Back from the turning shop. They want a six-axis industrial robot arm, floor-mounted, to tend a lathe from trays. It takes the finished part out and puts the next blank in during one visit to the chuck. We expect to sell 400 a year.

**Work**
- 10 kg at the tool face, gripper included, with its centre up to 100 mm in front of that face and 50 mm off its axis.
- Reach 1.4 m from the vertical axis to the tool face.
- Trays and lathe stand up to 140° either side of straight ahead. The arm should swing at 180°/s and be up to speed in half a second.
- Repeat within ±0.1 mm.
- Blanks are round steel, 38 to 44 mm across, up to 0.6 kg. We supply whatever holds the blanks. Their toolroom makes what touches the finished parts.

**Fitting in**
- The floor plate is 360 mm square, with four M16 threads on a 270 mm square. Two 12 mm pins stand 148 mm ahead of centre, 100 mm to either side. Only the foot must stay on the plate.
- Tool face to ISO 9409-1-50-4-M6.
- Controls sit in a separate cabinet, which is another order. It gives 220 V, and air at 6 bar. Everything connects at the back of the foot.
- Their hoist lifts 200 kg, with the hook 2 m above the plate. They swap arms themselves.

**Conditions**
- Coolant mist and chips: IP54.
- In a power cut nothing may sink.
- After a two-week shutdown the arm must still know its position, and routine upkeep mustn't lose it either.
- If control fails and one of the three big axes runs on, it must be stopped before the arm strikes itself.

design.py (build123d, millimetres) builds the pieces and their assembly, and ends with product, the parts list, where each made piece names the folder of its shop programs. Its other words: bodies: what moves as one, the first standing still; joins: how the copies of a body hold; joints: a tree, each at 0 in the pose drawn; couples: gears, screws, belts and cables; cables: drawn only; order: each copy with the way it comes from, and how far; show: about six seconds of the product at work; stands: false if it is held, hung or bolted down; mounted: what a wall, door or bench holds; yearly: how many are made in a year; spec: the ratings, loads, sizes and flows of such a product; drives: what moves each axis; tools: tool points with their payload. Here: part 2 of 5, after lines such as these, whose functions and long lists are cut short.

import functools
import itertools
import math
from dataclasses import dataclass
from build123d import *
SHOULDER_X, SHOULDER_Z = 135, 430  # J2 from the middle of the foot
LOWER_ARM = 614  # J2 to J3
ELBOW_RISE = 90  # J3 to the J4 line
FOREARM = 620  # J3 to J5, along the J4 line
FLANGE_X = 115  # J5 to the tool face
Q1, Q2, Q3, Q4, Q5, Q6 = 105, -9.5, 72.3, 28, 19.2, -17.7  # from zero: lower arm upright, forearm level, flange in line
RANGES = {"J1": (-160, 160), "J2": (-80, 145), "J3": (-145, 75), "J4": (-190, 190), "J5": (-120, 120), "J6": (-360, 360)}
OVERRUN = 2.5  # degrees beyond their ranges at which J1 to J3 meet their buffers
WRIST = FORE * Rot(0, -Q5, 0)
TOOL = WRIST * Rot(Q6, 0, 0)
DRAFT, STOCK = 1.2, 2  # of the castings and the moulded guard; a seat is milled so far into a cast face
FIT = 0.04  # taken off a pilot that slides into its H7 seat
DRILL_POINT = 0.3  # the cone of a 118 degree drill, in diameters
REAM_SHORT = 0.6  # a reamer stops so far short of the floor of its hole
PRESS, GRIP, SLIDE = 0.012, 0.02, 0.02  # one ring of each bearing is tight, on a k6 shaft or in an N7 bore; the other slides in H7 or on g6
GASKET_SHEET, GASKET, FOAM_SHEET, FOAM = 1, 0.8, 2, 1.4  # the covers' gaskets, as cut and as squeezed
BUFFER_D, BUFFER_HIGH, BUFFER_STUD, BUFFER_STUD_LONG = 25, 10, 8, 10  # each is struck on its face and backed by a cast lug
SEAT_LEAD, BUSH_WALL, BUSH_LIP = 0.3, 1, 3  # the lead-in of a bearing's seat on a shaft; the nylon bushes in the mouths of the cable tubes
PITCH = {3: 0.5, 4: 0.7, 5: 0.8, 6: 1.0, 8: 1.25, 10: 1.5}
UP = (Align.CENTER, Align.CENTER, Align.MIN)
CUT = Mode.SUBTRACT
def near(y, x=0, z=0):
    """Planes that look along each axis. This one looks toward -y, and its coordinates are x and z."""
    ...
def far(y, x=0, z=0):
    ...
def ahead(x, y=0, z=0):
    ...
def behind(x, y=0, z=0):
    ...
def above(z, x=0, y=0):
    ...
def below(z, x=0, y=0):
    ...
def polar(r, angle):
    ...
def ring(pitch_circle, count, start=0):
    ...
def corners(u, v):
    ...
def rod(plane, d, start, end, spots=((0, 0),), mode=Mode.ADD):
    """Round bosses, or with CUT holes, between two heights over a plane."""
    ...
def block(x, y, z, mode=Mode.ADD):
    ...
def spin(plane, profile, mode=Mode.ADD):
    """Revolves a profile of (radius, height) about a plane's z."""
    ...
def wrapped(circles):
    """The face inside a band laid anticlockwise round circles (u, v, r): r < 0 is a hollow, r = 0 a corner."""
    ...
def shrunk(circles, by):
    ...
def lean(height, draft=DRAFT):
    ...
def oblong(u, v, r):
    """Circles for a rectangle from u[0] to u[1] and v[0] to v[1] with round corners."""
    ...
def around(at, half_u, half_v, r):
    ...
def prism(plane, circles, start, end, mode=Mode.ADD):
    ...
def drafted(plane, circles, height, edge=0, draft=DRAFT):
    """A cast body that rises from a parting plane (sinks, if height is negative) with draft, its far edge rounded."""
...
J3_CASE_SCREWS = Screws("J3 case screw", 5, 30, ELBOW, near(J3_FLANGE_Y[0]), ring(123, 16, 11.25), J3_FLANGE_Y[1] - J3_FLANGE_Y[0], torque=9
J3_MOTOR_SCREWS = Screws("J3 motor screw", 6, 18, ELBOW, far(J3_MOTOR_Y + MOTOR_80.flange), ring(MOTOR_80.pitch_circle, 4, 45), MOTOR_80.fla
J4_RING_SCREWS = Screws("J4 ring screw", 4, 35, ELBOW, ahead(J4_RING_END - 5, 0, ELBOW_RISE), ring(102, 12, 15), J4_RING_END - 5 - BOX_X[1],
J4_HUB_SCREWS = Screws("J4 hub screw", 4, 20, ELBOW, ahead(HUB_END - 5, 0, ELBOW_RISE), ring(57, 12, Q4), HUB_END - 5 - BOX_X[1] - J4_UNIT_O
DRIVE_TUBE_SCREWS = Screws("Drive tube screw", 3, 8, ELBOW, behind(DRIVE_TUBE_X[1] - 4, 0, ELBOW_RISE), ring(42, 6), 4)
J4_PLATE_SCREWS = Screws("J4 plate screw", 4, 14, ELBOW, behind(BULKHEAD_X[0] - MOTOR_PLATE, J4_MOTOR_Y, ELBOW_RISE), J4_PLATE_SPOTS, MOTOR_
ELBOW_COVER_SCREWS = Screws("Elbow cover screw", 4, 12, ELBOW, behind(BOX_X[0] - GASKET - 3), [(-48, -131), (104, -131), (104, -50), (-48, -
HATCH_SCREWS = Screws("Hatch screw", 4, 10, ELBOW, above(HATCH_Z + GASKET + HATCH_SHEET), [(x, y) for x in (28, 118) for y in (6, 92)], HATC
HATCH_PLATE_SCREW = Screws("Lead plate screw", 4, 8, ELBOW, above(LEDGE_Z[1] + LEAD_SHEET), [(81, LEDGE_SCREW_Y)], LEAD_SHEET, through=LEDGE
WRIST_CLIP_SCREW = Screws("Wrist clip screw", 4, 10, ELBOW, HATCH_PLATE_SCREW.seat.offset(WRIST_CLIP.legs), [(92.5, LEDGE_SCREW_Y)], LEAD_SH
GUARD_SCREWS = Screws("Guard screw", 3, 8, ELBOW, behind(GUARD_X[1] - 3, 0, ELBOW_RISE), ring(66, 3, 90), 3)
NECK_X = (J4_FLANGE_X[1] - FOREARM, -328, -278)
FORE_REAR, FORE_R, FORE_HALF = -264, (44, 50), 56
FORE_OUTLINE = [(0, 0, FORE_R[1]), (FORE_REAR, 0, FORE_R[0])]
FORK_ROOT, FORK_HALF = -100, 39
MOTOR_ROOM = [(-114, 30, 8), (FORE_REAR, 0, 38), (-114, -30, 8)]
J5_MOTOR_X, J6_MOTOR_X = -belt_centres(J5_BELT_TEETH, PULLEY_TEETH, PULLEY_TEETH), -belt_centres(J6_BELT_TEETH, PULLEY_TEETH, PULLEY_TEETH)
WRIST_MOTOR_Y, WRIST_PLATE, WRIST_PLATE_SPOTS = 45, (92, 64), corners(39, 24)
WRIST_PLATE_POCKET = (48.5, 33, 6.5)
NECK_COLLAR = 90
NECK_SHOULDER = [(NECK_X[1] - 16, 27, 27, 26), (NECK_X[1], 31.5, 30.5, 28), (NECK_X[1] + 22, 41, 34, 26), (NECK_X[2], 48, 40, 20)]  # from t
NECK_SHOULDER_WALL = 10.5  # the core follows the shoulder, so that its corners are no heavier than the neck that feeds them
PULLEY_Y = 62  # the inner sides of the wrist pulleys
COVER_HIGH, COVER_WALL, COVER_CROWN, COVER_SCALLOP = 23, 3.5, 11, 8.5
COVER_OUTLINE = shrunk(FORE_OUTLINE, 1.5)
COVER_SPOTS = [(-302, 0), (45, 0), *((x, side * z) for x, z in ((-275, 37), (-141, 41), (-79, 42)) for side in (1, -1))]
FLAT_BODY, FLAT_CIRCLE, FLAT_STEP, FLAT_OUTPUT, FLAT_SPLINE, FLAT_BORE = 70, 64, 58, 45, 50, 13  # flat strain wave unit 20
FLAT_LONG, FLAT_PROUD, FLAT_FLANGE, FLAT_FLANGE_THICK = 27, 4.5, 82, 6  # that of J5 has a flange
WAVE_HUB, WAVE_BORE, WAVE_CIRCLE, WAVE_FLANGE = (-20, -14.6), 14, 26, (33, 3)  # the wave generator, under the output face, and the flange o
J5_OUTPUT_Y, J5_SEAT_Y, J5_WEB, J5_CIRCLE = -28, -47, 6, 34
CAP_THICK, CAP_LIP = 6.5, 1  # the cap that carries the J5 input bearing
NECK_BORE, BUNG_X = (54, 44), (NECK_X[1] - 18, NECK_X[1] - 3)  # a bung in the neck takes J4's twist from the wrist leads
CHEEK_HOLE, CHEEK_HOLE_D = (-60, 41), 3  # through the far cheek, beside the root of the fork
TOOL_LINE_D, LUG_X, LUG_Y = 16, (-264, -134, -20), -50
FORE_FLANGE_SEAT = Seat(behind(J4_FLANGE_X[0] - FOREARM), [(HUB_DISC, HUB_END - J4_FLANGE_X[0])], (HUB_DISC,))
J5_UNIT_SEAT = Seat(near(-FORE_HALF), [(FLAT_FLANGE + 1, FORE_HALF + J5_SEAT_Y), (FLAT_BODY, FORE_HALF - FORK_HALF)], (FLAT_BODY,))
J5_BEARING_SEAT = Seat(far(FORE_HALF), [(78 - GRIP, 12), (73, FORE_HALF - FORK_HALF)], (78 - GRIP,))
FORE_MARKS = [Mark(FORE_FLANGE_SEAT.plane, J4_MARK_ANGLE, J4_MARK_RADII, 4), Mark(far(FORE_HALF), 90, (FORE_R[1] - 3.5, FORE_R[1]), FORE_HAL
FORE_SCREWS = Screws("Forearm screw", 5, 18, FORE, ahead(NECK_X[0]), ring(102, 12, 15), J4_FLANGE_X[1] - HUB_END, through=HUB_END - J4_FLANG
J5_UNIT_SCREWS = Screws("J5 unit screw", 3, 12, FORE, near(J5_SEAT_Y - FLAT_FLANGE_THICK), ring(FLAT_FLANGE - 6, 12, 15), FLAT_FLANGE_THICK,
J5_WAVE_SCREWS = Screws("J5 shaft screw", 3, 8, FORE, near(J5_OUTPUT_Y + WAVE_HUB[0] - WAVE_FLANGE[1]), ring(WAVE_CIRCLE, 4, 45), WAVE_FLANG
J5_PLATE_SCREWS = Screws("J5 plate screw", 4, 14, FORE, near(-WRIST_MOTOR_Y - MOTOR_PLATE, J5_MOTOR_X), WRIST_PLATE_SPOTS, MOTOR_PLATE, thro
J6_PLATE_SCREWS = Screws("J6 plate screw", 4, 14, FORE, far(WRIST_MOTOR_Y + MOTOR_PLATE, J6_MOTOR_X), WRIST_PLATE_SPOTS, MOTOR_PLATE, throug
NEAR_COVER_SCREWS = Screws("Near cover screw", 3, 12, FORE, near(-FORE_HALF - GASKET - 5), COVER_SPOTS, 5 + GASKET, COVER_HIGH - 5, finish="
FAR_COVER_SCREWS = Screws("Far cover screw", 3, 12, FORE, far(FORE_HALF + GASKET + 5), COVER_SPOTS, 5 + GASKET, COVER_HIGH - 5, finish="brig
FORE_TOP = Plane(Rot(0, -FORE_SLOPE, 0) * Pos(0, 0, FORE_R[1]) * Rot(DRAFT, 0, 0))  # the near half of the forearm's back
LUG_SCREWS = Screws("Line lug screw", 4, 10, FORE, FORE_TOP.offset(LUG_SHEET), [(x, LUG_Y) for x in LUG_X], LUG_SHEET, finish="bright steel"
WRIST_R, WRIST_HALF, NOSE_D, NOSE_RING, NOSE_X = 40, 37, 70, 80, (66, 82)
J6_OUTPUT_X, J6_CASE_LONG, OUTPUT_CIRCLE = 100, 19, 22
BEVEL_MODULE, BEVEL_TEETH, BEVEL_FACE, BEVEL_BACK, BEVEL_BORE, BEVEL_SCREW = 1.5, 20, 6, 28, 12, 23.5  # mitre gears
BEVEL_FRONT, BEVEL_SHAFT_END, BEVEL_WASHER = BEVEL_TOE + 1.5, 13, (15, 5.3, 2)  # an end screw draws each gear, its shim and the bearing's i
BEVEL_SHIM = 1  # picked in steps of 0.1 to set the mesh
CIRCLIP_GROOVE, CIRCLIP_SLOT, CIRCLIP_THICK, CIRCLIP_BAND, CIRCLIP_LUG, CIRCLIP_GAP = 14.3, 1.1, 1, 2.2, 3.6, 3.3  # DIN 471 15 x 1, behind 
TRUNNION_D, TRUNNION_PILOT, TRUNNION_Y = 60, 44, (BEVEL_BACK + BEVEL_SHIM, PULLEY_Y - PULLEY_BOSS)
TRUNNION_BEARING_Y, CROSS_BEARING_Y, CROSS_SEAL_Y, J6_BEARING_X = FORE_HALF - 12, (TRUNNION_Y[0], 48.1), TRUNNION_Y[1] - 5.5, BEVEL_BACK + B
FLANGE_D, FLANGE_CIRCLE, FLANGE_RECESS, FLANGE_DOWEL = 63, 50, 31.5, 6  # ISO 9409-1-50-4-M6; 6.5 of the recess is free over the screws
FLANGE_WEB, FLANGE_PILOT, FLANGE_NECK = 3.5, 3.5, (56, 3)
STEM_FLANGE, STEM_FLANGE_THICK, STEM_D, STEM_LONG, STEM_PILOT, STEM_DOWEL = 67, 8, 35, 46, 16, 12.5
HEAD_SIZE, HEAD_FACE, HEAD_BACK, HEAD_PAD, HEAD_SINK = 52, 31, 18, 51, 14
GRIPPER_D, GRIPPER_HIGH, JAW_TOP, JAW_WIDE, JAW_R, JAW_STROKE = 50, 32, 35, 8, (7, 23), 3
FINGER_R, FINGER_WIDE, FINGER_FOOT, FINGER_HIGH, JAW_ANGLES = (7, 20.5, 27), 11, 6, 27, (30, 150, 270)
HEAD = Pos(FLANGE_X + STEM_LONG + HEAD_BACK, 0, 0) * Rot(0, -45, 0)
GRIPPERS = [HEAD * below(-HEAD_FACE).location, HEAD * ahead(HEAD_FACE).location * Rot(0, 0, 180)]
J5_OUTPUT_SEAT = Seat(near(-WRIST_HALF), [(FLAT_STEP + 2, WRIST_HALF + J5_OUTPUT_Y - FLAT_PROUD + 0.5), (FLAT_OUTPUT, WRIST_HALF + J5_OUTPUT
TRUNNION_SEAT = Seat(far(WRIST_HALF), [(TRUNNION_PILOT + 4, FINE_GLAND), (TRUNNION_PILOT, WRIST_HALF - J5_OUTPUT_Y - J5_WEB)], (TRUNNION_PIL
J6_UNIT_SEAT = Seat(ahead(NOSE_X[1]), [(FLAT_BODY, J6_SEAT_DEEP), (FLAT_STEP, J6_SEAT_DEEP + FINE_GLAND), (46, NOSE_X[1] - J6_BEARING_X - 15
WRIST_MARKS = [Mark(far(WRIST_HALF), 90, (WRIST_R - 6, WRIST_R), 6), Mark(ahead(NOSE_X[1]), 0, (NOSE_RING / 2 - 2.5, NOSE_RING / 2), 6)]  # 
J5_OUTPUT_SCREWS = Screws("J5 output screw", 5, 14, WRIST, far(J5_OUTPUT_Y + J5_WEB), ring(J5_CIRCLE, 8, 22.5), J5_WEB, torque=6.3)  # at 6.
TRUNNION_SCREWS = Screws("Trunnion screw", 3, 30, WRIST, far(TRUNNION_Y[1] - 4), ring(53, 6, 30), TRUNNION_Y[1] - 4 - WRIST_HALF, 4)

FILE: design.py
J6_UNIT_SCREWS = Screws("J6 unit screw", 3, 25, WRIST, ahead(J6_OUTPUT_X - FLAT_LONG + J6_CASE_LONG), ring(FLAT_CIRCLE, 12, 15), J6_CASE_LONG, finish="white paint", torque=1.4)
J6_WAVE_SCREWS = Screws("J6 shaft screw", 3, 8, WRIST, behind(J6_OUTPUT_X + WAVE_HUB[0] - WAVE_FLANGE[1]), J5_WAVE_SCREWS.spots, WAVE_FLANGE[1], through=J5_WAVE_SCREWS.through)
MITRE_SCREWS = [Screws(f"{name} gear screw", 5, 12, WRIST, plane(BEVEL_FRONT - BEVEL_WASHER[2]), [(0, 0)], BEVEL_SHAFT_END - BEVEL_FRONT + BEVEL_WASHER[2]) for name, plane in (("Driven", behind), ("Driving", near))]
J6_OUTPUT_SCREWS = Screws("J6 output screw", 5, 10, TOOL, ahead(J6_OUTPUT_X + FLANGE_WEB), ring(OUTPUT_CIRCLE, 6), FLANGE_WEB, torque=9)  # at 9.3 kN each they hold 92 N m, and an emergency stop asks 85
STEM_SCREWS = Screws("Stem screw", 6, 10, TOOL, ahead(FLANGE_X + 3), ring(FLANGE_CIRCLE, 4, 45), 3, STEM_FLANGE_THICK - 3, finish="bright steel")
HEAD_SCREW = Screws("Head screw", 8, 35, TOOL, ahead(FLANGE_X + STEM_LONG + 26), [(0, 0)], 22)
GRIPPER_SCREWS = [Screws(name, 4, 35, TOOL, Plane(place).offset(GRIPPER_HIGH - 5), ring(38, 3, 180), GRIPPER_HIGH - 5, 5) for name, place in zip(("Lower gripper screw", "Front gripper screw"), GRIPPERS)]
FINGER_SCREWS = [Screws(f"Finger {'ABC'[k]} screw", 3, 10, TOOL, Plane(GRIPPERS[0] * Rot(0, 0, a)).offset(JAW_TOP + FINGER_FOOT), [(10.5, 0), (17, 0)], FINGER_FOOT) for k, a in enumerate(JAW_ANGLES)]
WRIST_PLUG, WRIST_OUTLET = above(NOSE_D / 2 + 5, 56).location, below(-WRIST_R).location  # grease goes in at the nose, through the open bearing and the gears, and out below
LINE_CLIP, LINE_CLIP_AT, LINE_CLIP_TURN, LINE_SPACER = Clip(TOOL_LINE_D, 5, 14, 12, 1.5, 1.5), (12, -10), 25, 16  # holds the end of the tool line on the head
LINE_CLIP_SCREW = Screws("Line clip screw", 5, 25, TOOL, Plane(HEAD * near(-HEAD_SIZE / 2 - LINE_SPACER - LINE_CLIP.legs).location), [LINE_CLIP_AT], LINE_SPACER + LINE_CLIP.legs)
HEAD_DOWEL, DOWEL_DEEP = 4, 6.5
FLANGE_DOWEL_AT, HEAD_DOWEL_AT = (0, FLANGE_CIRCLE / 2), (STEM_DOWEL, 0)


# ================================================================ castings
def tap_hole(place, m, depth, through=False):
    rod(Plane(place), m, -depth, 0, mode=CUT)
    if not through:
        rod(Plane(place), round(m - PITCH[m] + 0.01, 1), -depth - 2 * PITCH[m], 0, mode=CUT)


def grease_port(place, depth):
    tap_hole(place, 8, 12)
    rod(Plane(place), 6.8, -depth, 0, mode=CUT)


@functools.cache
def base_skin():
    with BuildPart() as skin:
        add(drafted(Plane.XY, oblong((-FOOT / 2, FOOT / 2), (-FOOT / 2, FOOT / 2), 24), FOOT_HIGH, 3, 2))
        with Locations((0, 0, FOOT_HIGH)):
            Cone(BASE_R, BASE_R - BASE_TAPER, BASE_TOP - FOOT_HIGH, align=UP)
        fillet([e for e in skin.edges().filter_by(GeomType.CIRCLE) if abs(e.radius - BASE_R) < 0.1], 4)
        add(drafted(Plane.XY, oblong((PANEL_X - 20, -100), (-BOX_HALF - 3, BOX_HALF + 3), 8), BOX_TOP, 3))
        block((PANEL_X - 30, PANEL_X), (-FOOT, FOOT), (-1, BASE_TOP), CUT)
    return skin.part


@functools.cache
def base_room():
    r, floor = BASE_BORE / 2, WEB_TOP - 2
    edge, top = WINDOW_X + WINDOW_RIM_WIDE, floor + WINDOW_RIM_HIGH
    with BuildPart() as window:
        prism(ahead(0), PANEL_OPENING, PANEL_X, 0)
        prism(Plane.XY, oblong((PANEL_X - WINDOW_R, WINDOW_X), (-WINDOW_HALF, WINDOW_HALF), WINDOW_R), 0, BOX_TOP, Mode.INTERSECT)
    with BuildPart() as rim:
        spin(Plane.XY, [(0, floor), (r, floor), (r, top + 6), (r - 6, top), (0, top)])
        split(bisect_by=Plane((edge, 0, top), z_dir=(1, 0, 1)), keep=Keep.BOTTOM)
    with BuildPart() as room:
        spin(Plane.XY, [(0, 0), (r, 0), (r, WEB_LOW - 7), (r - 6, WEB_LOW - 1), (0, WEB_LOW - 1)])
        spin(Plane.XY, [(0, CARRIER_SEAT + 4), (96, CARRIER_SEAT + 4), (104, floor), (r - 6, floor), (r, WEB_TOP + 4), (r, BASE_TOP), (0, BASE_TOP)])
        add(rim.part, mode=CUT)
        add(window.part)
        for angle in (0, 60, 120, 240, 300):  # ribs under the floor
            prism(Plane(Rot(0, 0, angle) * near(0).location), [(r + 5, 14, 0), (r + 5, WEB_LOW + 2, 0), (86, WEB_LOW + 2, 0), (86, WEB_LOW - 6, 0)], -4.5, 4.5, CUT)
        rod(Plane.XY, STOP_BOSS, *STOP_BOSS_Z, [STOP_PIN_AT], CUT)
    return room.part


@functools.cache
def make_base():
    with BuildPart() as base:
        add(base_skin())
        add(base_room(), mode=CUT)
        BASE_TOP_SEAT.cut()
        BASE_UNDER_SEAT.cut()
        spin(Plane.XY, [(V_RING_D / 2, V_RING_Z[0]), (BASE_R, V_RING_Z[0]), (BASE_R, BASE_TOP), (V_RING_D / 2, BASE_TOP)], CUT)
        dowel_hole(above(STOP_BOSS_Z[1]), STOP_PIN, STOP_BOSS_Z[1] - STOP_PIN_Z[0] - REAM_SHORT, STOP_PIN_AT, STOP_PIN - STOP_DRILL)
        STOP_PIN_SCREW.clear()
        rod(Plane.XY, FOOT_HOLE, 0, FOOT_HIGH, corners(FOOT_HOLES / 2, FOOT_HOLES / 2), CUT)
        rod(Plane.XY, FOOT_SPOT[0], FOOT_HIGH - FOOT_SPOT[1], FOOT_HIGH + 1, corners(FOOT_HOLES / 2, FOOT_HOLES / 2), CUT)
        rod(Plane.XY, 10, 0, FOOT_HIGH + 1, JACK_HOLES, CUT)
        rod(Plane.XY, FOOT_DOWEL, 0, FOOT_HIGH + 1, FOOT_DOWELS, CUT)
        dowel_hole(above(BOX_TOP), ZERO_PIN, ZERO_DEEP, J1_ZERO_AT)
        tap_hole(GREASE_INLET, 8, 8)
        rod(Plane(GREASE_INLET), 3, WEB_LOW - CARRIER_SEAT, 0, mode=CUT)
        tap_hole(GREASE_UNION, UNION_THREAD, 12, True)
        J1_CARRIER_SCREWS.clear()
        TUBE_SCREWS.tap()
        for screws in (PANEL_SCREWS, BUNDLE_SCREW, EARTH_SCREW):
            screws.tap()
    return base.part


def upright(wall=0):
    """The turret's upright, or with a wall the room in it: its side outline between two faces with draft."""
    slant = lean(400, UPRIGHT_DRAFT)
    y0, y1 = UPRIGHT_Y[0] + wall, UPRIGHT_Y[1] - wall
    with BuildPart() as body:
        prism(near(0), shrunk(UPRIGHT, wall), -60, 90)
        prism(ahead(0), [(y0 - slant / 4, SKIRT_TOP - 100, 0), (y1 + slant / 4, SKIRT_TOP - 100, 0), (y1 - slant, SKIRT_TOP + 400, 0), (y0 + slant, SKIRT_TOP + 400, 0)], -100, 300, Mode.INTERSECT)
        fillet([e for f in body.faces().sort_by(SortBy.AREA)[-2:] for e in f.edges()], 0.9 if wall else 6)
        block((-100, 300), (-100, 100), (0, SKIRT_TOP), CUT)
    return body.part


def drum(wall=0):
    """The low drum behind and beside the upright, or with a wall the room in it."""
    with BuildPart() as body:
        with Locations((0, 0, SKIRT_TOP)):
            Cone(DRUM_R - wall, DRUM_R - wall - 1.6, DRUM_TOP - SKIRT_TOP - wall, align=UP)
        fillet(body.edges().sort_by(Axis.Z)[-1], 3 if wall else 6)
        if not wall:
            rod(Plane.XY, 2 * DRUM_R + 30, SKIRT_TOP - 1, SKIRT_TOP)
            fillet([e for e in body.edges().filter_by(GeomType.CIRCLE) if abs(e.radius - DRUM_R) < 0.01], 10)
        add(drafted(above(SKIRT_TOP - 1), shrunk(DRUM_PLAN, wall), 90), mode=Mode.INTERSECT)
    return body.part


def junction_block():
    """The boss that brings the cables out of the turret; it flares toward the upright."""
    rows = [(JUNCTION_Y, 0.5), (JUNCTION_Y + 26, 3), (JUNCTION_Y + 52, 8), (JUNCTION_Y + 78, 19)]
    with BuildPart() as boss:
        loft([near(y) * wrapped([(73 + flare, SKIRT_TOP - 5, 0), *shrunk(JUNCTION[1:5], -flare), (-70 - flare, SKIRT_TOP - 5, 0)]) for y, flare in rows])
    return boss.part


def cove(circles, r):
    """The fillet round the foot of a wall that stands on the skirt."""
    with BuildPart() as foot:
        loft([above(SKIRT_TOP + r * (1 - math.cos(a))) * wrapped(shrunk(circles, 0.8 - r * (1 - math.sin(a)))) for a in (0.25, 0.6, 0.95, 1.3)])
        prism(Plane.XY, shrunk(circles, 0.8 - r * (1 - math.sin(0.25))), SKIRT_TOP - 1, SKIRT_TOP + r * (1 - math.cos(0.25)))
    return foot.part


@functools.cache
def turret_skin():
    with BuildPart() as skin:
        with Locations((0, 0, SKIRT_LOW)):
            Cone(SKIRT_R, SKIRT_R - 0.5, SKIRT_TOP - SKIRT_LOW, align=UP)
        fillet(skin.edges().sort_by(Axis.Z)[-1], 3)
        spin(Plane.XY, [(0, J1_FLANGE_Z[1] - STOCK), (BOSS_R - 2, J1_FLANGE_Z[1] - STOCK), (BOSS_R - 0.5, SKIRT_LOW - 3), (BOSS_R + 2, SKIRT_LOW), (0, SKIRT_LOW)])
        half = J1_LUG_HALF + lean(SKIRT_LOW - J1_BUFFER_AT[1])
        add(drafted(above(SKIRT_LOW), oblong((-J1_LUG_R[1], -J1_LUG_R[0]), (-half, half), 3), J1_LUG_LOW - SKIRT_LOW))  # lug of the J1 stop
        with Locations((*J1_MOTOR_AT, J1_FLANGE_Z[1])):
            Cone(PINION_BULGE - 1.2, PINION_BULGE, SKIRT_LOW - J1_FLANGE_Z[1], align=UP)
        add(upright())
        prism(ahead(J2_PAD[0]), around((STOP_Y + 3, J2_PAD[1]), 14, 16, 3), -8, 0)
        add(drum())
        half = MOTOR_130.square / 2
        add(drafted(above(SKIRT_TOP, *J1_MOTOR_AT), oblong((-half, half), (-half, half), 32), J1_PAD_Z - SKIRT_TOP, 0, 5))
        add(junction_block())
        add(cove(oblong((-50, 155.5), UPRIGHT_Y, 6), 12))
        plinth = [(72, JUNCTION_Y - 2, 4), (77, -76, 4), (-70, -76, 4), (-70, JUNCTION_Y - 2, 4)]
        add(drafted(above(SKIRT_TOP), plinth, PLINTH_TOP - SKIRT_TOP))
        add(cove(plinth, 12))
        for x, y, top in EYE_BOSSES:
            r = 13.5 + (top - SKIRT_TOP) * math.tan(math.radians(4))
            add(drafted(above(SKIRT_TOP), [(x, y + 1, r), (x, y - 1, r)], top - SKIRT_TOP, 3, 4))
        add(drafted(above(SKIRT_TOP), EYE_WEB[0], EYE_WEB[1] - SKIRT_TOP, 5, 4))
        with Locations(Pos(*TOP_EYE_AT) * Pos(0, 0, -16)):
            Cone(15.5, 13.5, 16, align=UP)
    return skin.part


@functools.cache
def turret_rooms():
    """The cable room, the J1 gear room and the J2 grease room."""
    with BuildPart() as cables:
        add(upright(TURRET_WALL))
        rod(near(0, SHOULDER_X, SHOULDER_Z), 2 * BARREL_R - 4, -40, 70, mode=CUT)
        block((-20, SHOULDER_X), (-70, STOP_Y + 16), (SHOULDER_Z - 30, SHOULDER_Z + 100), CUT)  # backs the slope where the buffer lands
        rod(near(0), 20, 34, 70, [BRACE_HOLE], CUT)
        add(drum(TURRET_WALL))
        block((-70, -30), (-42, 17.5), (SKIRT_TOP, DRUM_TOP - TURRET_WALL - 2))
        prism(near(0), JUNCTION_ROOM, 40, -JUNCTION_Y)
        block((-150, 150), (JUNCTION_Y - 1, JUNCTION_Y + 16), (0, 400), CUT)
        prism(near(0), JUNCTION_OPENING, 40, -JUNCTION_Y)
        prism(above(0), LID_OPENING, DRUM_TOP - 15, DRUM_TOP)
        rod(far(0), J2_HOLE, 5, 30, [(J2_CABLE_HOLE[0], -J2_CABLE_HOLE[1])])
        for x, y, top in EYE_BOSSES[1:]:
            rod(Plane.XY, 40, 0, top, [(x, y)], CUT)
    with BuildPart() as gears:
        spin(Plane.XY, [(0, J1_FLANGE_Z[1] - STOCK), (86, J1_FLANGE_Z[1] - STOCK), (86, J1_TOP + 4), (98, J1_TOP + 16), (98, SKIRT_LOW - 6), (92, SKIRT_LOW), (0, SKIRT_LOW)])
        rod(above(0, *J1_MOTOR_AT), PINION_ROOM - 2, J1_TOP + 2, J1_PAD_Z)
    with BuildPart() as grease:
        spin(near(0, SHOULDER_X, SHOULDER_Z), [(0, -30), (27, -30), (27, -3), (60, -3), (70, 6), (70, 20), (0, 20)])
    return cables.part, gears.part, grease.part


EYE_PLACES = [*(Pos(x, y, top) * Rot(0, 0, turn) for (x, y, top), turn in zip(EYE_BOSSES, (80, 10))), Pos(*TOP_EYE_AT)]

@functools.cache
def make_turret():
    with BuildPart() as turret:
        add(turret_skin())
        for room in turret_rooms():
            add(room, mode=CUT)
        block((-50, 50), (GATE_FLAT, SKIRT_R), (SKIRT_LOW, SKIRT_TOP), CUT)  # the gate is milled off here
        rod(J2_MOTOR_SEAT.plane, J2_MOTOR_RECESS, 0, 10, mode=CUT)
        for seat in (J1_FACE_SEAT, J1_CASE_SEAT, J1_SEAL_SEAT, J1_MOTOR_SEAT, J2_CASE_SEAT, J2_MOTOR_SEAT):
            seat.cut()
        for screws in (J1_CASE_SCREWS, J1_MOTOR_SCREWS, J2_CASE_SCREWS, J2_MOTOR_SCREWS, JUNCTION_SCREWS, LID_SCREWS, ARM_CLIP_SCREW):
            screws.tap()
        rod(UPRIGHT_INSIDE, MAIN_POST[0], -ARM_CLIP_SCREW.through, 0, MAIN_PLATE_POSTS, CUT)
        inner, outer = V_RING_TRACK
        spin(Plane.XY, [(inner, SKIRT_LOW), (outer, SKIRT_LOW), (outer, V_RING_Z[1]), (inner, V_RING_Z[1])], CUT)
        rod(Plane.XY, 8, SKIRT_LOW, SKIRT_TOP, SKIRT_HOLES, CUT)
        for place, m in zip(EYE_PLACES, EYE_SIZES):
            tap_hole(place, m, EYE_SHANK[m] + 3)
        for place in J1_BUFFERS:
            tap_hole(place, BUFFER_STUD, BUFFER_STUD_LONG + 2)
        tap_hole(near(UPRIGHT_Y[0], *BRACE_HOLE).location, 8, 14)
        tap_hole(JUNCTION_TAG, 4, 6)
        rod(Plane.XY, ZERO_PIN, SKIRT_LOW, SKIRT_TOP, [J1_ZERO_AT], CUT)
        TURRET_MARK.cut()
        for port in TURRET_PLUGS:
            grease_port(*port)
    return turret.part


@functools.cache
def junction_cover_skin():
    with BuildPart() as skin:
        add(drafted(Plane.XY, JUNCTION, JUNCTION_COVER_DEEP, 5, 8))
        with Locations(CONDUIT_AT):  # the seat of the conduit's elbow
            Cone(20.2, 19.3, JUNCTION_COVER_DEEP, align=UP)
    return skin.part


@functools.cache
def junction_cover_room():
    return drafted(Plane.XY, [(44, 230, 8), (45, 258, 8), (-10, 290, 8), (-39, 252, 8), (-39, 230, 8)], JUNCTION_COVER_DEEP - 5, 3, 8)


JUNCTION_COVER_AT = near(JUNCTION_Y - GASKET).location


@functools.cache
def make_junction_cover():
    with BuildPart() as cover:
        add(junction_cover_skin())
        add(junction_cover_room(), mode=CUT)
        JUNCTION_SCREWS.clear(JUNCTION_COVER_AT)
        rod(Plane.XY, JUNCTION_SCALLOPS[1], JUNCTION_COVER_DEEP - JUNCTION_SCREWS.sink, JUNCTION_COVER_DEEP, JUNCTION_SCREWS.spots[:1], CUT)
        rod(Plane.XY, CONDUIT_THREAD, 0, JUNCTION_COVER_DEEP, [CONDUIT_AT], CUT)  # M32 x 1.5
    return cover.part


def facing(stop):
    """The seat of a buffer whose face lies on a stop."""
    return stop * Pos(0, 0, BUFFER_HIGH) * Rot(0, 180, 0)


STOP_ANGLES = {j: (RANGES[j][0] - OVERRUN, RANGES[j][1] + OVERRUN) for j in ("J2", "J3")}
J2_SEATS = [(Pos(SHOULDER_X, 0, SHOULDER_Z) * Rot(0, angle, 0)).inverse() * facing(stop) for angle, stop in zip(STOP_ANGLES["J2"], J2_STOPS)]
J3_SEATS = [Pos(0, 0, LOWER_ARM) * Rot(0, angle, 0) * facing(stop) for angle, stop in zip(STOP_ANGLES["J3"], J3_STOPS)]
ARM_BUFFERS = [seat * Rot(DRAFT, 0, 0) for seat in J2_SEATS + J3_SEATS]


def flank(seat, along):
    """The centre of a corner of a lug, so far along a buffer's seat."""
    return (seat * Pos(along, 0, -3)).position


def stop_lug(ends, heel):
    """A lug on the arm's inner side, from the corners of its flanks and two more at its heel."""
    outline = [*((p.X, p.Z, 3) for p in ends), *heel]
    return drafted(near(ARM_BACK - 4), shrunk(outline, -lean(STOP_Y - ARM_BACK + 4)), ARM_BACK - 4 - ARM_LUG_TOP)


@functools.cache
def lower_arm_skin():
    parting = near(ARM_PARTING)
    with BuildPart() as front:
        add(drafted(parting, ARM_OUTLINE, ARM_PARTING - ARM_FACE + 5))
        side = [(-70, -150, 0), (-70, 750, 0), (HUB_RIM, 750, 0), (HUB_RIM - 150, 600, -150), (ARM_FACE + 150, 452, 150), (ARM_FACE + 150, 116, 150), (HUB_FLOOR - 150, -40, -150), (HUB_FLOOR, -150, 0)]
        prism(ahead(0), side, -150, 150, Mode.INTERSECT)
        fillet([e for e in front.edges() if max(v.Y for v in e.vertices()) < ARM_PARTING - 1 and len({f.normal_at().Y < -0.5 for f in front.faces() if e in f.edges()}) == 2], 5)
    with BuildPart() as skin:
        add(front.part)
        add(drafted(parting, ARM_OUTLINE, ARM_PARTING - ARM_BACK, 3))
        add(stop_lug([flank(seat, along) for seat in J2_SEATS for along in (-12, 12)], [(62, 186, 6), (-16, 172, 8)]))
        nose = Axis(flank(J3_SEATS[0], 0), Plane(J3_SEATS[0]).x_dir).intersect(Plane(J3_SEATS[1]).offset(-3))
        add(stop_lug([flank(J3_SEATS[1], -12), nose, flank(J3_SEATS[0], 12)], [(-2, 456, 6), (38, 456, 6)]))
    return skin.part


@functools.cache
def lower_arm_pockets():
    """The dished hubs and the channel on the outside, and the pockets between the ribs on the inside."""
    inner = shrunk(ARM_OUTLINE, ARM_WALL + 1)
    with BuildPart() as dish:
        add(drafted(near(ARM_FACE - 6), shrunk(inner, -2), ARM_FACE - 6 - HUB_FLOOR, 4, 2.5))
        with BuildPart(mode=Mode.PRIVATE) as deeper:
            add(drafted(near(HUB_FLOOR - 1), shrunk(inner, 5), HUB_FLOOR - 1 - CHANNEL_FLOOR, 0, 25))
            prism(ahead(0), [(HUB_FLOOR - 2, 104, 0), (CHANNEL_FLOOR + 1, 135, 0), (CHANNEL_FLOOR + 1, CHANNEL_END - 6, 0), (HUB_FLOOR - 2, CHANNEL_END + 2, 0)], -150, 150, Mode.INTERSECT)
        add(deeper.part)
        for z in SADDLES:
            add(drafted(near(CHANNEL_FLOOR + 2), oblong((CONDUIT_RUN[1][0] - 35, CONDUIT_RUN[1][0] + 35), (z - 10, z + 10), 4), CHANNEL_FLOOR + 2 - SADDLE_Y, 0, 5), mode=CUT)
        for x, z in PLATE_SCREWS.spots:
            add(drafted(near(CHANNEL_FLOOR + 2), [(x, z + 1, 9), (x, z - 1, 9)], 60), mode=CUT)
    with BuildPart() as back:
        for low, high in zip(ARM_RIBS, ARM_RIBS[1:]):
            add(drafted(near(ARM_BACK + 4), oblong((-16, 68), (low + 5, high - 5), 10), 22, 4, 3))
    return dish.part, back.part


@functools.cache
def make_lower_arm():
    with BuildPart() as arm:
        add(lower_arm_skin())
        for pocket in lower_arm_pockets():
            add(pocket, mode=CUT)
        SHOULDER_HUB_SEAT.cut()
        ELBOW_HUB_SEAT.cut()
        SHOULDER_SCREWS.clear()
        ELBOW_SCREWS.clear()
        for screws in (PLATE_SCREWS, SADDLE_SCREWS):
            screws.tap()
        for place in ARM_BUFFERS:
            tap_hole(place, BUFFER_STUD, BUFFER_STUD_LONG + 2)
        dowel_hole(far(ARM_BACK), ELBOW_ZERO_PIN, ZERO_DEEP, (ZERO_PIN_AT[0], -LOWER_ARM - ZERO_PIN_AT[1]))
        ARM_MARK.cut()
        block((-30, 30), (ARM_PARTING - 1, ARM_BACK), (-SHOULDER_HUB, -SHOULDER_FLAT), CUT)  # the gate is milled off here
        rod(near(0), ARM_DRAIN, -ARM_BACK, -CHANNEL_FLOOR, ARM_DRAINS, CUT)
        tap_hole(J2_NIPPLE, UNION_THREAD, 9, True)
        rod(Plane(J2_NIPPLE), UNION_THREAD - 1, -J2_GREASE_DEEP[0], 0, mode=CUT)
        rod(Plane(J2_GREASE_OUTLET), J2_GREASE_WAY, -J2_GREASE_DEEP[1], 0, mode=CUT)
        tap_hole(J3_NIPPLE, 6, 9)
        spin(Plane(GREASE_WAY), [(0, 2), (GREASE_WAY_D / 2, 2), (GREASE_WAY_D / 2, -GREASE_WAY_LONG), (0, -GREASE_WAY_LONG - DRILL_POINT * GREASE_WAY_D)], CUT)
    return arm.part


@functools.cache
def elbow_skin():
    box = oblong((BOX_X[0] + 2, BOX_X[1] + 12), BOX_Z, 9)
    with BuildPart() as skin:
        add(drafted(near(0), box, -ELBOW_Y[0] - 0.5, BOX_EDGE))
        add(drafted(near(0), box, -ELBOW_Y[1], BOX_EDGE))
        add(drafted(near(0), ELBOW_BARRELS, -ELBOW_Y[0], 2))
        add(drafted(near(0), ELBOW_BARRELS, -J3_MOTOR_Y - STOCK, 4))
        add(drafted(near(0), [(-10, -86, 3), (8, -89, 3), (30, -72, 3), (-10, -66, 3)], -J3_MOTOR_Y + 2, 0, 2))  # lug for the zeroing pin
        spin(ahead(0, 0, ELBOW_RISE), [(0, 105), (44, 105), (J4_RING / 2 - 1, 143), (J4_RING / 2, BOX_X[1]), (0, BOX_X[1])])
        block((BOX_X[1], 200), (-80, 130), (0, 200), CUT)
        prism(ahead(0), ELBOW_COVER, BOX_X[0], BOX_X[0] + 9)  # land of the rear cover
        prism(Plane.XY, HATCH, HATCH_Z - 7, HATCH_Z)
        spin(near(ELBOW_Y[0] + 0.5, *GLAND_AT), [(0, 0), (GLAND_BOSS[0] / 2 + 2, 0), (GLAND_BOSS[0] / 2 - 1, GLAND_BOSS[1]), (0, GLAND_BOSS[1])])
    return skin.part


@functools.cache
def elbow_rooms():
    """The motor room with its bulkhead, and the J3 grease room."""
    motor = oblong((J4_MOTOR_Y - 33, J4_MOTOR_Y + 33), (ELBOW_RISE - 31.5, ELBOW_RISE + 31.5), 3)
    with BuildPart() as bulkhead:
        block((BULKHEAD_X[0] - STOCK, BULKHEAD_X[1]), (-60, 120), (30, 150))
        prism(ahead(0), motor, 0, 20, CUT)
        prism(ahead(0), oblong((J4_MOTOR_Y - 14, J4_MOTOR_Y + 14), (ELBOW_RISE, ELBOW_RISE + 38), 3), 0, 20, CUT)  # notch for the motor's leads
        rod(ahead(0), WRIST_LEADS_HOLE, 0, 20, [WRIST_LEADS_AT], CUT)
    with BuildPart() as room:
        prism(near(0), [(76, -42, 4), (127, 42, 4), (127, 68, 4), (50, 68, 4)], -6, 40)  # cores out the web under the box
        rod(near(0), J3_FLANGE + 16, -20, 60, mode=CUT)
        prism(ahead(0), ELBOW_ROOM, BOX_X[0], BOX_X[1] - 8)
        start, end = BELT_TROUGH_X
        spin(ahead(0, 0, ELBOW_RISE), [(0, start), (BELT_TROUGH_R - BELT_TROUGH_RAMP, start), (BELT_TROUGH_R, start + BELT_TROUGH_RAMP), (BELT_TROUGH_R, end), (0, end)])
        rod(ahead(0, 0, ELBOW_RISE), GUARD_BELL + 5, GUARD_X[1] - GUARD_BELL_LONG - 3, BOX_X[1] - 8)
        rod(ahead(0, 0, ELBOW_RISE), J4_RING - 6, BOX_X[1] - 22, BOX_X[1], mode=CUT)
        add(bulkhead.part, mode=CUT)
        rod(Plane.XY, 30, BOX_Z[0], BOX_Z[0] + 11, [J3_CABLE_AT], CUT)
        rod(ahead(0), 11, BOX_X[0], BOX_X[0] + 18, [(u, -v) for u, v in ELBOW_COVER_SCREWS.spots], CUT)
        rod(ahead(0), J3_PAD_BOSS, BOX_X[0], J3_PAD_RIB[0][0], [J3_PAD_AT], CUT)
        loft([Face(Wire.make_circle(d / 2, ahead(x, y, z))) for x, y, z, d in J3_PAD_RIB], ruled=True, mode=CUT)
        block(LEDGE_X, LEDGE_Y, (LEDGE_Z[0], HATCH_Z), CUT)
    with BuildPart() as grease:
        spin(near(0), [(0, -J3_MOTOR_Y - STOCK), (21, -J3_MOTOR_Y - STOCK), (21, -1), (34, -1), (47, 12), (47, 24), (0, 24)])
    return room.part, grease.part


CONDUIT_FITTING_AT = near(ELBOW_Y[0] + 0.5 - GLAND_BOSS[1], *GLAND_AT).location
AIR_OUTLET_AT = near(ELBOW_Y[0] + 0.5, *AIR_OUTLET).location
BOX_TOP_FACE = Plane(Pos(0, 0, BOX_Z[1]) * Rot(DRAFT, 0, 0))
BOX_UNDER_FACE = Plane(Pos(0, 0, BOX_Z[0]) * Rot(180 + DRAFT, 0, 0))
TOOL_GLAND_AT = BOX_TOP_FACE.location * Pos(*TOOL_LINE_AT) * Rot(0, 0, -55)
J3_GLAND_AT = BOX_UNDER_FACE.location * Pos(J3_CABLE_AT[0], -J3_CABLE_AT[1])
ACCESS_AT = above(BOX_Z[1], DRIVE_TUBE_X[0] + PULLEY_WIDE / 2).location  # a key reaches the hollow pulley here
ELBOW_PORTS = [(CONDUIT_FITTING_AT, CONDUIT_THREAD, 1.5), (AIR_OUTLET_AT, UNION_THREAD, 1), (TOOL_GLAND_AT, 16, 1.5), (J3_GLAND_AT, 20, 1.5)]


@functools.cache
def make_elbow_housing():
    with BuildPart() as housing:
        add(elbow_skin())
        for room in elbow_rooms():
            add(room, mode=CUT)
        prism(ahead(BOX_X[0]), shrunk(ELBOW_COVER, -3.5), -20, 0, CUT)
        rod(ahead(0), BUFFER_D, J3_PAD_X, BOX_X[0], [J3_PAD_AT])
        prism(near(0), J3_MOTOR_POCKET, -J3_MOTOR_Y - STOCK, -J3_MOTOR_Y, CUT)
        prism(ahead(BULKHEAD_X[0]), J4_PLATE_POCKET, -STOCK, 0, CUT)
        for seat in (J3_CASE_SEAT, J3_MOTOR_SEAT, J4_UNIT_SEAT, J4_BEARING_SEAT):
            seat.cut()
        for screws in (J3_CASE_SCREWS, J3_MOTOR_SCREWS, J4_RING_SCREWS, J4_PLATE_SCREWS, ELBOW_COVER_SCREWS, HATCH_SCREWS, HATCH_PLATE_SCREW, WRIST_CLIP_SCREW):
            screws.tap()
        prism(Plane.XY, HATCH_OPENING, HATCH_Z - HATCH_SCREWS.through - 1, HATCH_Z, CUT)
        block(LEDGE_X, (HATCH_OPENING[2][1] - HATCH_OPENING[2][2], LEDGE_Y[1]), (LEDGE_Z[1], HATCH_Z), CUT)
        rod(near(0), ELBOW_ZERO_PIN, -J3_MOTOR_Y, 0, [ZERO_PIN_AT], CUT)
        tap_hole(ACCESS_AT, 8, 12.5, True)
        grease_port(*ELBOW_PLUG)
        for place, d, _ in ELBOW_PORTS:
            tap_hole(place * Pos(0, 0, 0.3), d, 12.5, True)
    return housing.part


def star(x, tip, root):
    """The ribbed section of the forearm's neck."""
    with BuildSketch(ahead(x)) as section:
        Polygon(*[polar(root if k % 2 else tip, 22.5 * k) for k in range(16)], align=None)
        fillet(section.vertices(), 4)
    return section.sketch


@functools.cache
def forearm_skin():
    with BuildPart() as skin:
        add(drafted(near(0), FORE_OUTLINE, FORE_HALF))
        add(drafted(near(0), FORE_OUTLINE, -FORE_HALF))
        loft([star(NECK_X[0], 43, 34), star(NECK_X[1] + 12, 31, 27.5)], ruled=True)
        loft([ahead(x) * wrapped(oblong((-y, y), (-z, z), r)) for x, y, z, r in NECK_SHOULDER])
        rear = J4_FLANGE_X[0] - FOREARM
        with BuildPart(mode=Mode.PRIVATE) as flange:
            rod(ahead(0), J4_RING, rear, NECK_X[0])
            fillet(flange.edges().sort_by(Axis.X)[-1], 4)
        add(flange.part)
        spin(ahead(NECK_X[0]), [(0, 0), (NECK_COLLAR / 2, 0), (NECK_COLLAR / 2, 2.6), (30, 11), (0, 11)])
    return skin.part


@functools.cache
def forearm_rooms():
    """The neck's bore with the motor room, and the gap of the fork."""
    with BuildPart() as room:
        prism(near(0), MOTOR_ROOM, -FORE_HALF, FORE_HALF)
        spin(ahead(0), [(0, J4_FLANGE_X[0] - FOREARM), (NECK_BORE[0] / 2, J4_FLANGE_X[0] - FOREARM), (NECK_BORE[1] / 2, NECK_X[1]), (30, NECK_X[2] - 12), (30, NECK_X[2]), (0, NECK_X[2])])
        wall = NECK_SHOULDER_WALL
        loft([ahead(x) * wrapped(oblong((wall - y, y - wall), (wall - z, z - wall), r - wall)) for x, y, z, r in NECK_SHOULDER[1:]])
        for side, x in ((-1, J5_MOTOR_X), (1, J6_MOTOR_X)):  # ledges of the motor plates
            for u, v in WRIST_PLATE_SPOTS:
                prism(near(0), oblong((x + u - 7, x + u + 9 if u > 0 else x + u + 7), sorted((v * 0.7, v * 1.8)), 3), -side * (WRIST_MOTOR_Y + STOCK), -side * (WRIST_MOTOR_Y - 12), CUT)
        for plane in (near(0), far(0)):  # bosses of the cover screws
            rod(plane, 11, FORE_HALF - 15, FORE_HALF, COVER_SPOTS, CUT)
        rod(FORE_TOP, 10, -12, 0, LUG_SCREWS.spots[:2], CUT)
    with BuildPart() as gap:
        prism(above(0), oblong((FORK_ROOT, 80), (-FORK_HALF, FORK_HALF), 6), -70, 70)
    return room.part, gap.part


@functools.cache
def make_forearm():
    with BuildPart() as forearm:
        add(forearm_skin())
        for room in forearm_rooms():
            add(room, mode=CUT)
        for screws in (J5_PLATE_SCREWS, J6_PLATE_SCREWS):
            prism(screws.seat, around((0, 0), *WRIST_PLATE_POCKET), -MOTOR_PLATE, FORE_HALF, CUT)
        for seat in (FORE_FLANGE_SEAT, J5_UNIT_SEAT, J5_BEARING_SEAT):
            seat.cut()
        FORE_SCREWS.clear()
        for screws in (J5_UNIT_SCREWS, J5_PLATE_SCREWS, J6_PLATE_SCREWS, NEAR_COVER_SCREWS, FAR_COVER_SCREWS, LUG_SCREWS):
            screws.tap()
        for mark in FORE_MARKS:
            mark.cut()
        rod(near(FORE_HALF), CHEEK_HOLE_D, 0, FORE_HALF - FORK_HALF, [CHEEK_HOLE], CUT)
    return forearm.part


@functools.cache
def belt_cover_skin():
    return drafted(Plane.XY, COVER_OUTLINE, COVER_HIGH, COVER_CROWN, 8)


@functools.cache
def belt_cover_room():
    return drafted(Plane.XY, shrunk(COVER_OUTLINE, 10), COVER_HIGH - COVER_WALL, 6, 5)


BELT_COVERS = [near(-FORE_HALF - GASKET).location, far(FORE_HALF + GASKET).location]

@functools.cache
def make_belt_cover():
    with BuildPart() as cover:
        add(belt_cover_skin())
        add(belt_cover_room(), mode=CUT)
        NEAR_COVER_SCREWS.clear(BELT_COVERS[0])
    return cover.part


@functools.cache
def wrist_skin():
    with BuildPart() as skin:
        for side in (1, -1):
            add(drafted(near(0), [(0.5, 0, WRIST_R), (-0.5, 0, WRIST_R)], side * WRIST_HALF, 3))
            add(drafted(near(0), oblong((46, NOSE_X[0] + 2), (20, NOSE_D / 2 + 5), 3), side * 9, 2, 3))  # boss of the grease plug
        spin(ahead(0), [(0, 0), (NOSE_D / 2 - 2, 0), (NOSE_D / 2, NOSE_X[0] - 3), (NOSE_RING / 2, NOSE_X[0]), (NOSE_RING / 2, NOSE_X[1]), (0, NOSE_X[1])])
    return skin.part


@functools.cache
def make_wrist_body():
    with BuildPart() as body:
        add(wrist_skin())
        for seat in (J5_OUTPUT_SEAT, TRUNNION_SEAT, J6_UNIT_SEAT):
            seat.cut()
        J5_OUTPUT_SCREWS.clear()
        TRUNNION_SCREWS.tap()
        J6_UNIT_SCREWS.tap()
        tap_hole(WRIST_PLUG, 6, 19, True)
        grease_port(WRIST_OUTLET, WRIST_R - 18)
        for mark in WRIST_MARKS:
            mark.cut()
    return body.part


# ================================================================ turned, milled and cut pieces
def stepped(outside, inside=(), lead=0.5, seats=()):
    """The profile of a turned piece from its steps (diameter, from, to), outside and inside. Both ends are chamfered, and the diameters in seats have a lead-in."""

    def side(steps, out):
        points = []
        for k, (d, start, end) in enumerate(steps):
            first, last = (SEAT_LEAD * (d in seats and out * steps[n][0] < out * d) if 0 <= n < len(steps) else lead for n in (k - 1, k + 1))
            points += [(d / 2 - out * first, start)] * bool(first) + [(d / 2, start + first), (d / 2, end - last)] + [(d / 2 - out * last, end)] * bool(last)
        return points

    return side(outside, 1) + (side(inside, -1) or [(0, outside[0][1]), (0, outside[-1][2])])[::-1]


def dowel_hole(plane, d, depth, spot, under=0.2):
    """A blind reamed hole, drilled a little deeper."""
    rod(plane, d, -depth, 0, [spot], CUT)
    rod(plane, d - under, -depth - REAM_SHORT, 0, [spot], CUT)


def tooth_half_angle(teeth, module, r, backlash):
    base, involute = module * teeth / 2 * math.cos(math.radians(20)), lambda a: math.tan(a) - a
    return (math.pi * module / 2 - backlash) / (module * teeth) + involute(math.radians(20)) - involute(math.acos(min(1, base / r)))


def cut_teeth(teeth, start, end):
    """Involute gaps; the first tooth points along x."""
    pitch_r = GEAR_MODULE * teeth / 2
    radii = [pitch_r + GEAR_MODULE * k for k in ((-1.25, -0.7, 0, 0.55, 1.1) if teeth < 50 else (-1.25, 0, 1.1))]
    flank = [(r, math.degrees(tooth_half_angle(teeth, GEAR_MODULE, r, GEAR_BACKLASH))) for r in radii]
    outline = [(*polar(r, 360 * k / teeth + side * a), start) for k in range(teeth) for side in (-1, 1) for r, a in flank[::-side]]
    extrude(Face(Wire.make_circle(pitch_r + 5, above(start)), [Wire.make_polygon(outline)]), end - start, dir=(0, 0, 1), mode=CUT)


def keyway_top(shaft, key):
    return round(shaft / 2 + key[1] * 0.4 + 0.4, 1)


def keyway(shaft, key, start, end):
    """The keyway of a hub, along x."""
    block((0, keyway_top(shaft, key)), (-key[0] / 2, key[0] / 2), (start, end), CUT)


def key_seat(shaft, key, middle):
    """The key's seat in a shaft, along x."""
    with BuildSketch(Plane((shaft / 2 - key[1] * 0.6, 0, middle), (0, 0, 1), (1, 0, 0)), mode=Mode.PRIVATE) as slot:
        SlotOverall(key[2], key[0])
    extrude(slot.sketch, key[1], mode=CUT)


TUBE_AT = Pos(0, 0, TUBE_SEAT)
CABLE_TUBE = stepped([(TUBE_D - FIT, -TUBE_SPIGOT, 0), (TUBE_FLANGE, 0, 5), (TUBE_D - FIT, 5, TUBE_TOP - TUBE_SEAT)], [(TUBE_BORE, -TUBE_SPIGOT, TUBE_TOP - TUBE_SEAT)], 0.8)


@functools.cache
def make_cable_tube():
    with BuildPart() as tube:
        spin(Plane.XY, CABLE_TUBE)
        TUBE_SCREWS.clear(TUBE_AT)
    return tube.part


STOP_PIN_PLACE = Pos(*STOP_PIN_AT, STOP_PIN_Z[0])
STOP_PIN_PROFILE = stepped([(STOP_PIN - FIT, 0, STOP_PIN_Z[1] - STOP_PIN_Z[0])], (), 1)


@functools.cache
def make_stop_pin():
    with BuildPart() as pin:
        spin(Plane.XY, STOP_PIN_PROFILE)
        STOP_PIN_SCREW.tap(STOP_PIN_PLACE)
    return pin.part


GEAR_AT = Pos(0, 0, GEAR_Z) * Rot(0, 0, J1_MOTOR_ANGLE)
CENTRE_GEAR = stepped([(GEAR_MODULE * (GEAR_TEETH + 2), 0, GEAR_WIDE)], [(J1_HUB, 0, J1_HUB_TOP - GEAR_Z), (J1_BORE, J1_HUB_TOP - GEAR_Z, 10), (126, 10, GEAR_WIDE)])


@functools.cache
def make_centre_gear():
    with BuildPart() as gear:
        spin(Plane.XY, CENTRE_GEAR)
        cut_teeth(GEAR_TEETH, 0, GEAR_WIDE)
        GEAR_SCREWS.clear(GEAR_AT)
    return gear.part


PINION_TURN = J1_MOTOR_ANGLE + 180 / PINION_TEETH  # a gap faces the centre gear
PINION_AT = Pos(*J1_MOTOR_AT, PINION_Z) * Rot(0, 0, PINION_TURN)
PINION = stepped([(GEAR_MODULE * (PINION_TEETH + 2), 0, PINION_WIDE), (PINION_HUB + 4, PINION_WIDE, PINION_LONG)], [(MOTOR_130.shaft, 0, PINION_LONG)])
PINION_SCREW_Z, PINION_SCREW_LONG = 28, 6  # the set screw bears on the motor's key
PINION_SET_SCREW = ahead((PINION_HUB + 4) / 2, 0, PINION_SCREW_Z).location
PINION_KEY_TOP = MOTOR_130.shaft / 2 + MOTOR_130.key[1] * 0.4


@functools.cache
def make_pinion():
    with BuildPart() as pinion:
        spin(Plane.XY, PINION)
        cut_teeth(PINION_TEETH, 0, PINION_WIDE)
        keyway(MOTOR_130.shaft, MOTOR_130.key, 0, PINION_LONG)
        tap_hole(PINION_SET_SCREW, 5, 8, True)
    return pinion.part


J4_AXIS = ahead(BOX_X[1], 0, ELBOW_RISE).location
J4_RING_RELIEF = 0.5  # its rim stands so far off the housing, so that the screws always clamp the reducer's flange
J4_RING_LONG, J4_RING_RECESS = J4_RING_END - BOX_X[1] - J4_RING_RELIEF, J4_UNIT_FLANGE - J4_RING_RELIEF
J4_RING_PROFILE = stepped([(J4_RING, 0, J4_RING_LONG)], [(J4_UNIT_OD + 0.4, 0, J4_RING_RECESS), (J4_UNIT_BODY, J4_RING_RECESS, J4_RING_LONG)])
J4_RING_AT = J4_AXIS * Pos(0, 0, J4_RING_RELIEF)
J4_RING_MARK = Mark(above(J4_RING_LONG), J4_MARK_ANGLE, J4_MARK_RADII, 4)


@functools.cache
def make_j4_ring():
    with BuildPart() as part:
        spin(Plane.XY, J4_RING_PROFILE)
        J4_RING_SCREWS.clear(J4_RING_AT)
        J4_RING_MARK.cut()
    return part.part


HUB_AT = ahead(BOX_X[1] + J4_UNIT_OUT, 0, ELBOW_RISE).location * Rot(0, 0, Q4)
HUB_NECK, HUB_LONG = J4_FLANGE_X[0] - BOX_X[1] - J4_UNIT_OUT, HUB_END - BOX_X[1] - J4_UNIT_OUT
J4_HUB = stepped([(HUB_PILOT - FIT / 2, -HUB_PILOT_LONG, 0), (HUB_SEAL, 0, HUB_NECK), (HUB_DISC - 2.5 * FIT, HUB_NECK, HUB_LONG)], [(36.5, -HUB_PILOT_LONG, 2), (LINER_D + 0.1, 2, HUB_LONG)], 0.4, (HUB_SEAL,))
HUB_IN_FORE = ahead(BOX_X[1] + J4_UNIT_OUT - FOREARM).location


@functools.cache
def make_j4_hub():
    with BuildPart() as hub:
        spin(Plane.XY, J4_HUB)
        J4_HUB_SCREWS.clear(HUB_AT)
        FORE_SCREWS.tap(HUB_IN_FORE)
    return hub.part


LINER_LONG = LINER_X[1] - LINER_X[0]


@functools.cache
def make_liner():
    with BuildPart() as liner:
        rod(Plane.XY, LINER_D, 0, LINER_LONG)
        rod(Plane.XY, LINER_D - 2 * LINER_WALL, 0, LINER_LONG, mode=CUT)
    return liner.part


DRIVE_TUBE_AT = behind(DRIVE_TUBE_X[1], 0, ELBOW_RISE).location
DRIVE_TUBE_LONG, DRIVE_TUBE_SHOULDER = DRIVE_TUBE_X[1] - DRIVE_TUBE_X[0], DRIVE_TUBE_X[1] - BULKHEAD_X[0] - 7
HOLLOW_PULLEY_Z, J4_INPUT_END = DRIVE_TUBE_LONG - PULLEY_WIDE, 48
DRIVE_TUBE = stepped([(J4_INPUT_END + 5, -2, 4), (36, 4, DRIVE_TUBE_SHOULDER), (35 + PRESS, DRIVE_TUBE_SHOULDER, HOLLOW_PULLEY_Z), (34 - FIT / 2, HOLLOW_PULLEY_Z, DRIVE_TUBE_LONG)], [(J4_INPUT_END, -2, 0), (DRIVE_TUBE_BORE, 0, DRIVE_TUBE_LONG)], 0.4, (35 + PRESS,))
DRIVE_TUBE_FLAT, DRIVE_TUBE_FLAT_Z = 16.2, HOLLOW_PULLEY_Z + 1


@functools.cache
def make_drive_tube():
    with BuildPart() as tube:
        spin(Plane.XY, DRIVE_TUBE)
        DRIVE_TUBE_SCREWS.clear(DRIVE_TUBE_AT)
        block((-10, 10), (-DRIVE_TUBE_FLAT, -20), (DRIVE_TUBE_FLAT_Z, DRIVE_TUBE_LONG), CUT)  # flat for the pulley's set screw
    return tube.part


GUARD_AT = behind(GUARD_X[1], 0, ELBOW_RISE).location


def guard_shell(wall=0):
    """The guard's bell and tube with their draft, or with a wall the room in them."""
    long, bell, tube, step = GUARD_X[1] - GUARD_X[0], GUARD_BELL / 2 - wall, GUARD_D / 2 - wall, GUARD_BELL_LONG - wall
    with BuildPart() as shell:
        spin(Plane.XY, [(0, 0), (bell + lean(step), 0), (bell, step), (tube + lean(long - step), step), (tube, long), (0, long)])
    return shell.part


@functools.cache
def make_guard():
    with BuildPart() as guard:
        add(guard_shell())
        rod(Plane.XY, GUARD_FLANGE, 0, GUARD_SCREWS.grip)
        add(guard_shell(GUARD_WALL), mode=CUT)
        GUARD_SCREWS.clear(GUARD_AT)
    return guard.part


TRUNNION_AT = far(0).location
SMALL_SEAT, SMALL_JOURNAL, SMALL_WIDE, SMALL_SHOULDER = 24 + SLIDE, 15 + PRESS, 5, 21.5  # for the 6802 bearings
TRUNNION = stepped(
    [(TRUNNION_PILOT - FIT, TRUNNION_Y[0], WRIST_HALF), (TRUNNION_D - SLIDE, WRIST_HALF, TRUNNION_Y[1] - 6), (TRUNNION_D + 4, TRUNNION_Y[1] - 6, TRUNNION_Y[1])],
    [(SMALL_SEAT, TRUNNION_Y[0], CROSS_BEARING_Y[0] + SMALL_WIDE), (SMALL_SHOULDER, CROSS_BEARING_Y[0] + SMALL_WIDE, CROSS_BEARING_Y[1] - 0.1), (SMALL_SEAT, CROSS_BEARING_Y[1] - 0.1, TRUNNION_Y[1])],
    0.4, (TRUNNION_D - SLIDE,),
)


@functools.cache
def make_trunnion():
    with BuildPart() as trunnion:
        spin(Plane.XY, TRUNNION)
        TRUNNION_SCREWS.clear(TRUNNION_AT)
    return trunnion.part


CROSS_SHAFT_END, BEVEL_FLAT = PULLEY_Y + PULLEY_WIDE, BEVEL_BORE / 2 - 0.8
GEAR_SEAT, PULLEY_SEAT = (BEVEL_BORE - FIT / 2, BEVEL_SHAFT_END, BEVEL_BACK + BEVEL_SHIM + 0.2), (MOTOR_200.shaft - FIT / 2, PULLEY_Y - PULLEY_BOSS, CROSS_SHAFT_END)
CROSS_SHAFT = stepped([GEAR_SEAT, (SMALL_JOURNAL, GEAR_SEAT[2], CROSS_BEARING_Y[0] + SMALL_WIDE), (17.5, CROSS_BEARING_Y[0] + SMALL_WIDE, CROSS_BEARING_Y[1]), (SMALL_JOURNAL, CROSS_BEARING_Y[1], PULLEY_SEAT[1]), PULLEY_SEAT], seats=(SMALL_JOURNAL,))
PULLEY_KEY_Y, GEAR_FLAT_WIDE = PULLEY_Y + PULLEY_WIDE / 2 - 0.6, 6.35
CIRCLIP_Y = CROSS_BEARING_Y[1] + SMALL_WIDE


def gear_flat(middle):
    """The flat for a mitre gear's set screw."""
    block((BEVEL_FLAT, 10), (-10, 10), (middle - GEAR_FLAT_WIDE / 2, middle + GEAR_FLAT_WIDE / 2), CUT)


@functools.cache
def make_cross_shaft():
    with BuildPart() as shaft:
        spin(Plane.XY, CROSS_SHAFT)
        key_seat(MOTOR_200.shaft, MOTOR_200.key, PULLEY_KEY_Y)
        gear_flat(BEVEL_SCREW)
        spin(above(CIRCLIP_Y), [(CIRCLIP_GROOVE / 2, 0), (SMALL_JOURNAL, 0), (SMALL_JOURNAL, CIRCLIP_SLOT), (CIRCLIP_GROOVE / 2, CIRCLIP_SLOT)], CUT)
        MITRE_SCREWS[1].tap(TRUNNION_AT)
    return shaft.part


J5_UNIT_AT, J6_UNIT_AT = far(J5_OUTPUT_Y).location, ahead(J6_OUTPUT_X).location
PILOT_JOURNAL, PILOT_BEARING_Z, CAP_BEARING_Z = 6 + PRESS / 2, -5.1, CAP_LIP - CAP_THICK - FLAT_LONG
WAVE_BACK, J5_KEY_Z, J6_FLAT_Z = WAVE_HUB[0] - WAVE_FLANGE[1], -PULLEY_KEY_Y - J5_OUTPUT_Y, BEVEL_SCREW - J6_OUTPUT_X


def input_shaft(*steps):
    """A shaft that carries a wave generator, from its unit's output face; its tip runs in a bearing in the output."""
    front = [(WAVE_FLANGE[0], WAVE_BACK, WAVE_HUB[0]), (WAVE_BORE - FIT / 2, *WAVE_HUB), (8, WAVE_HUB[1], PILOT_BEARING_Z), (PILOT_JOURNAL, PILOT_BEARING_Z, PILOT_BEARING_Z + 5)]
    return stepped([*steps, *front], seats=(SMALL_JOURNAL, WAVE_BORE - FIT / 2))


J5_SHAFT = input_shaft((PULLEY_SEAT[0], -CROSS_SHAFT_END - J5_OUTPUT_Y, CAP_BEARING_Z), (SMALL_JOURNAL, CAP_BEARING_Z, CAP_BEARING_Z + SMALL_WIDE), (17.5, CAP_BEARING_Z + SMALL_WIDE, WAVE_BACK))
J6_COLLAR_Z = J6_BEARING_X + 13 - J6_OUTPUT_X
J6_SHAFT = input_shaft((GEAR_SEAT[0], GEAR_SEAT[1] - J6_OUTPUT_X, GEAR_SEAT[2] - J6_OUTPUT_X), (SMALL_JOURNAL, GEAR_SEAT[2] - J6_OUTPUT_X, J6_COLLAR_Z), (19, J6_COLLAR_Z, WAVE_BACK))
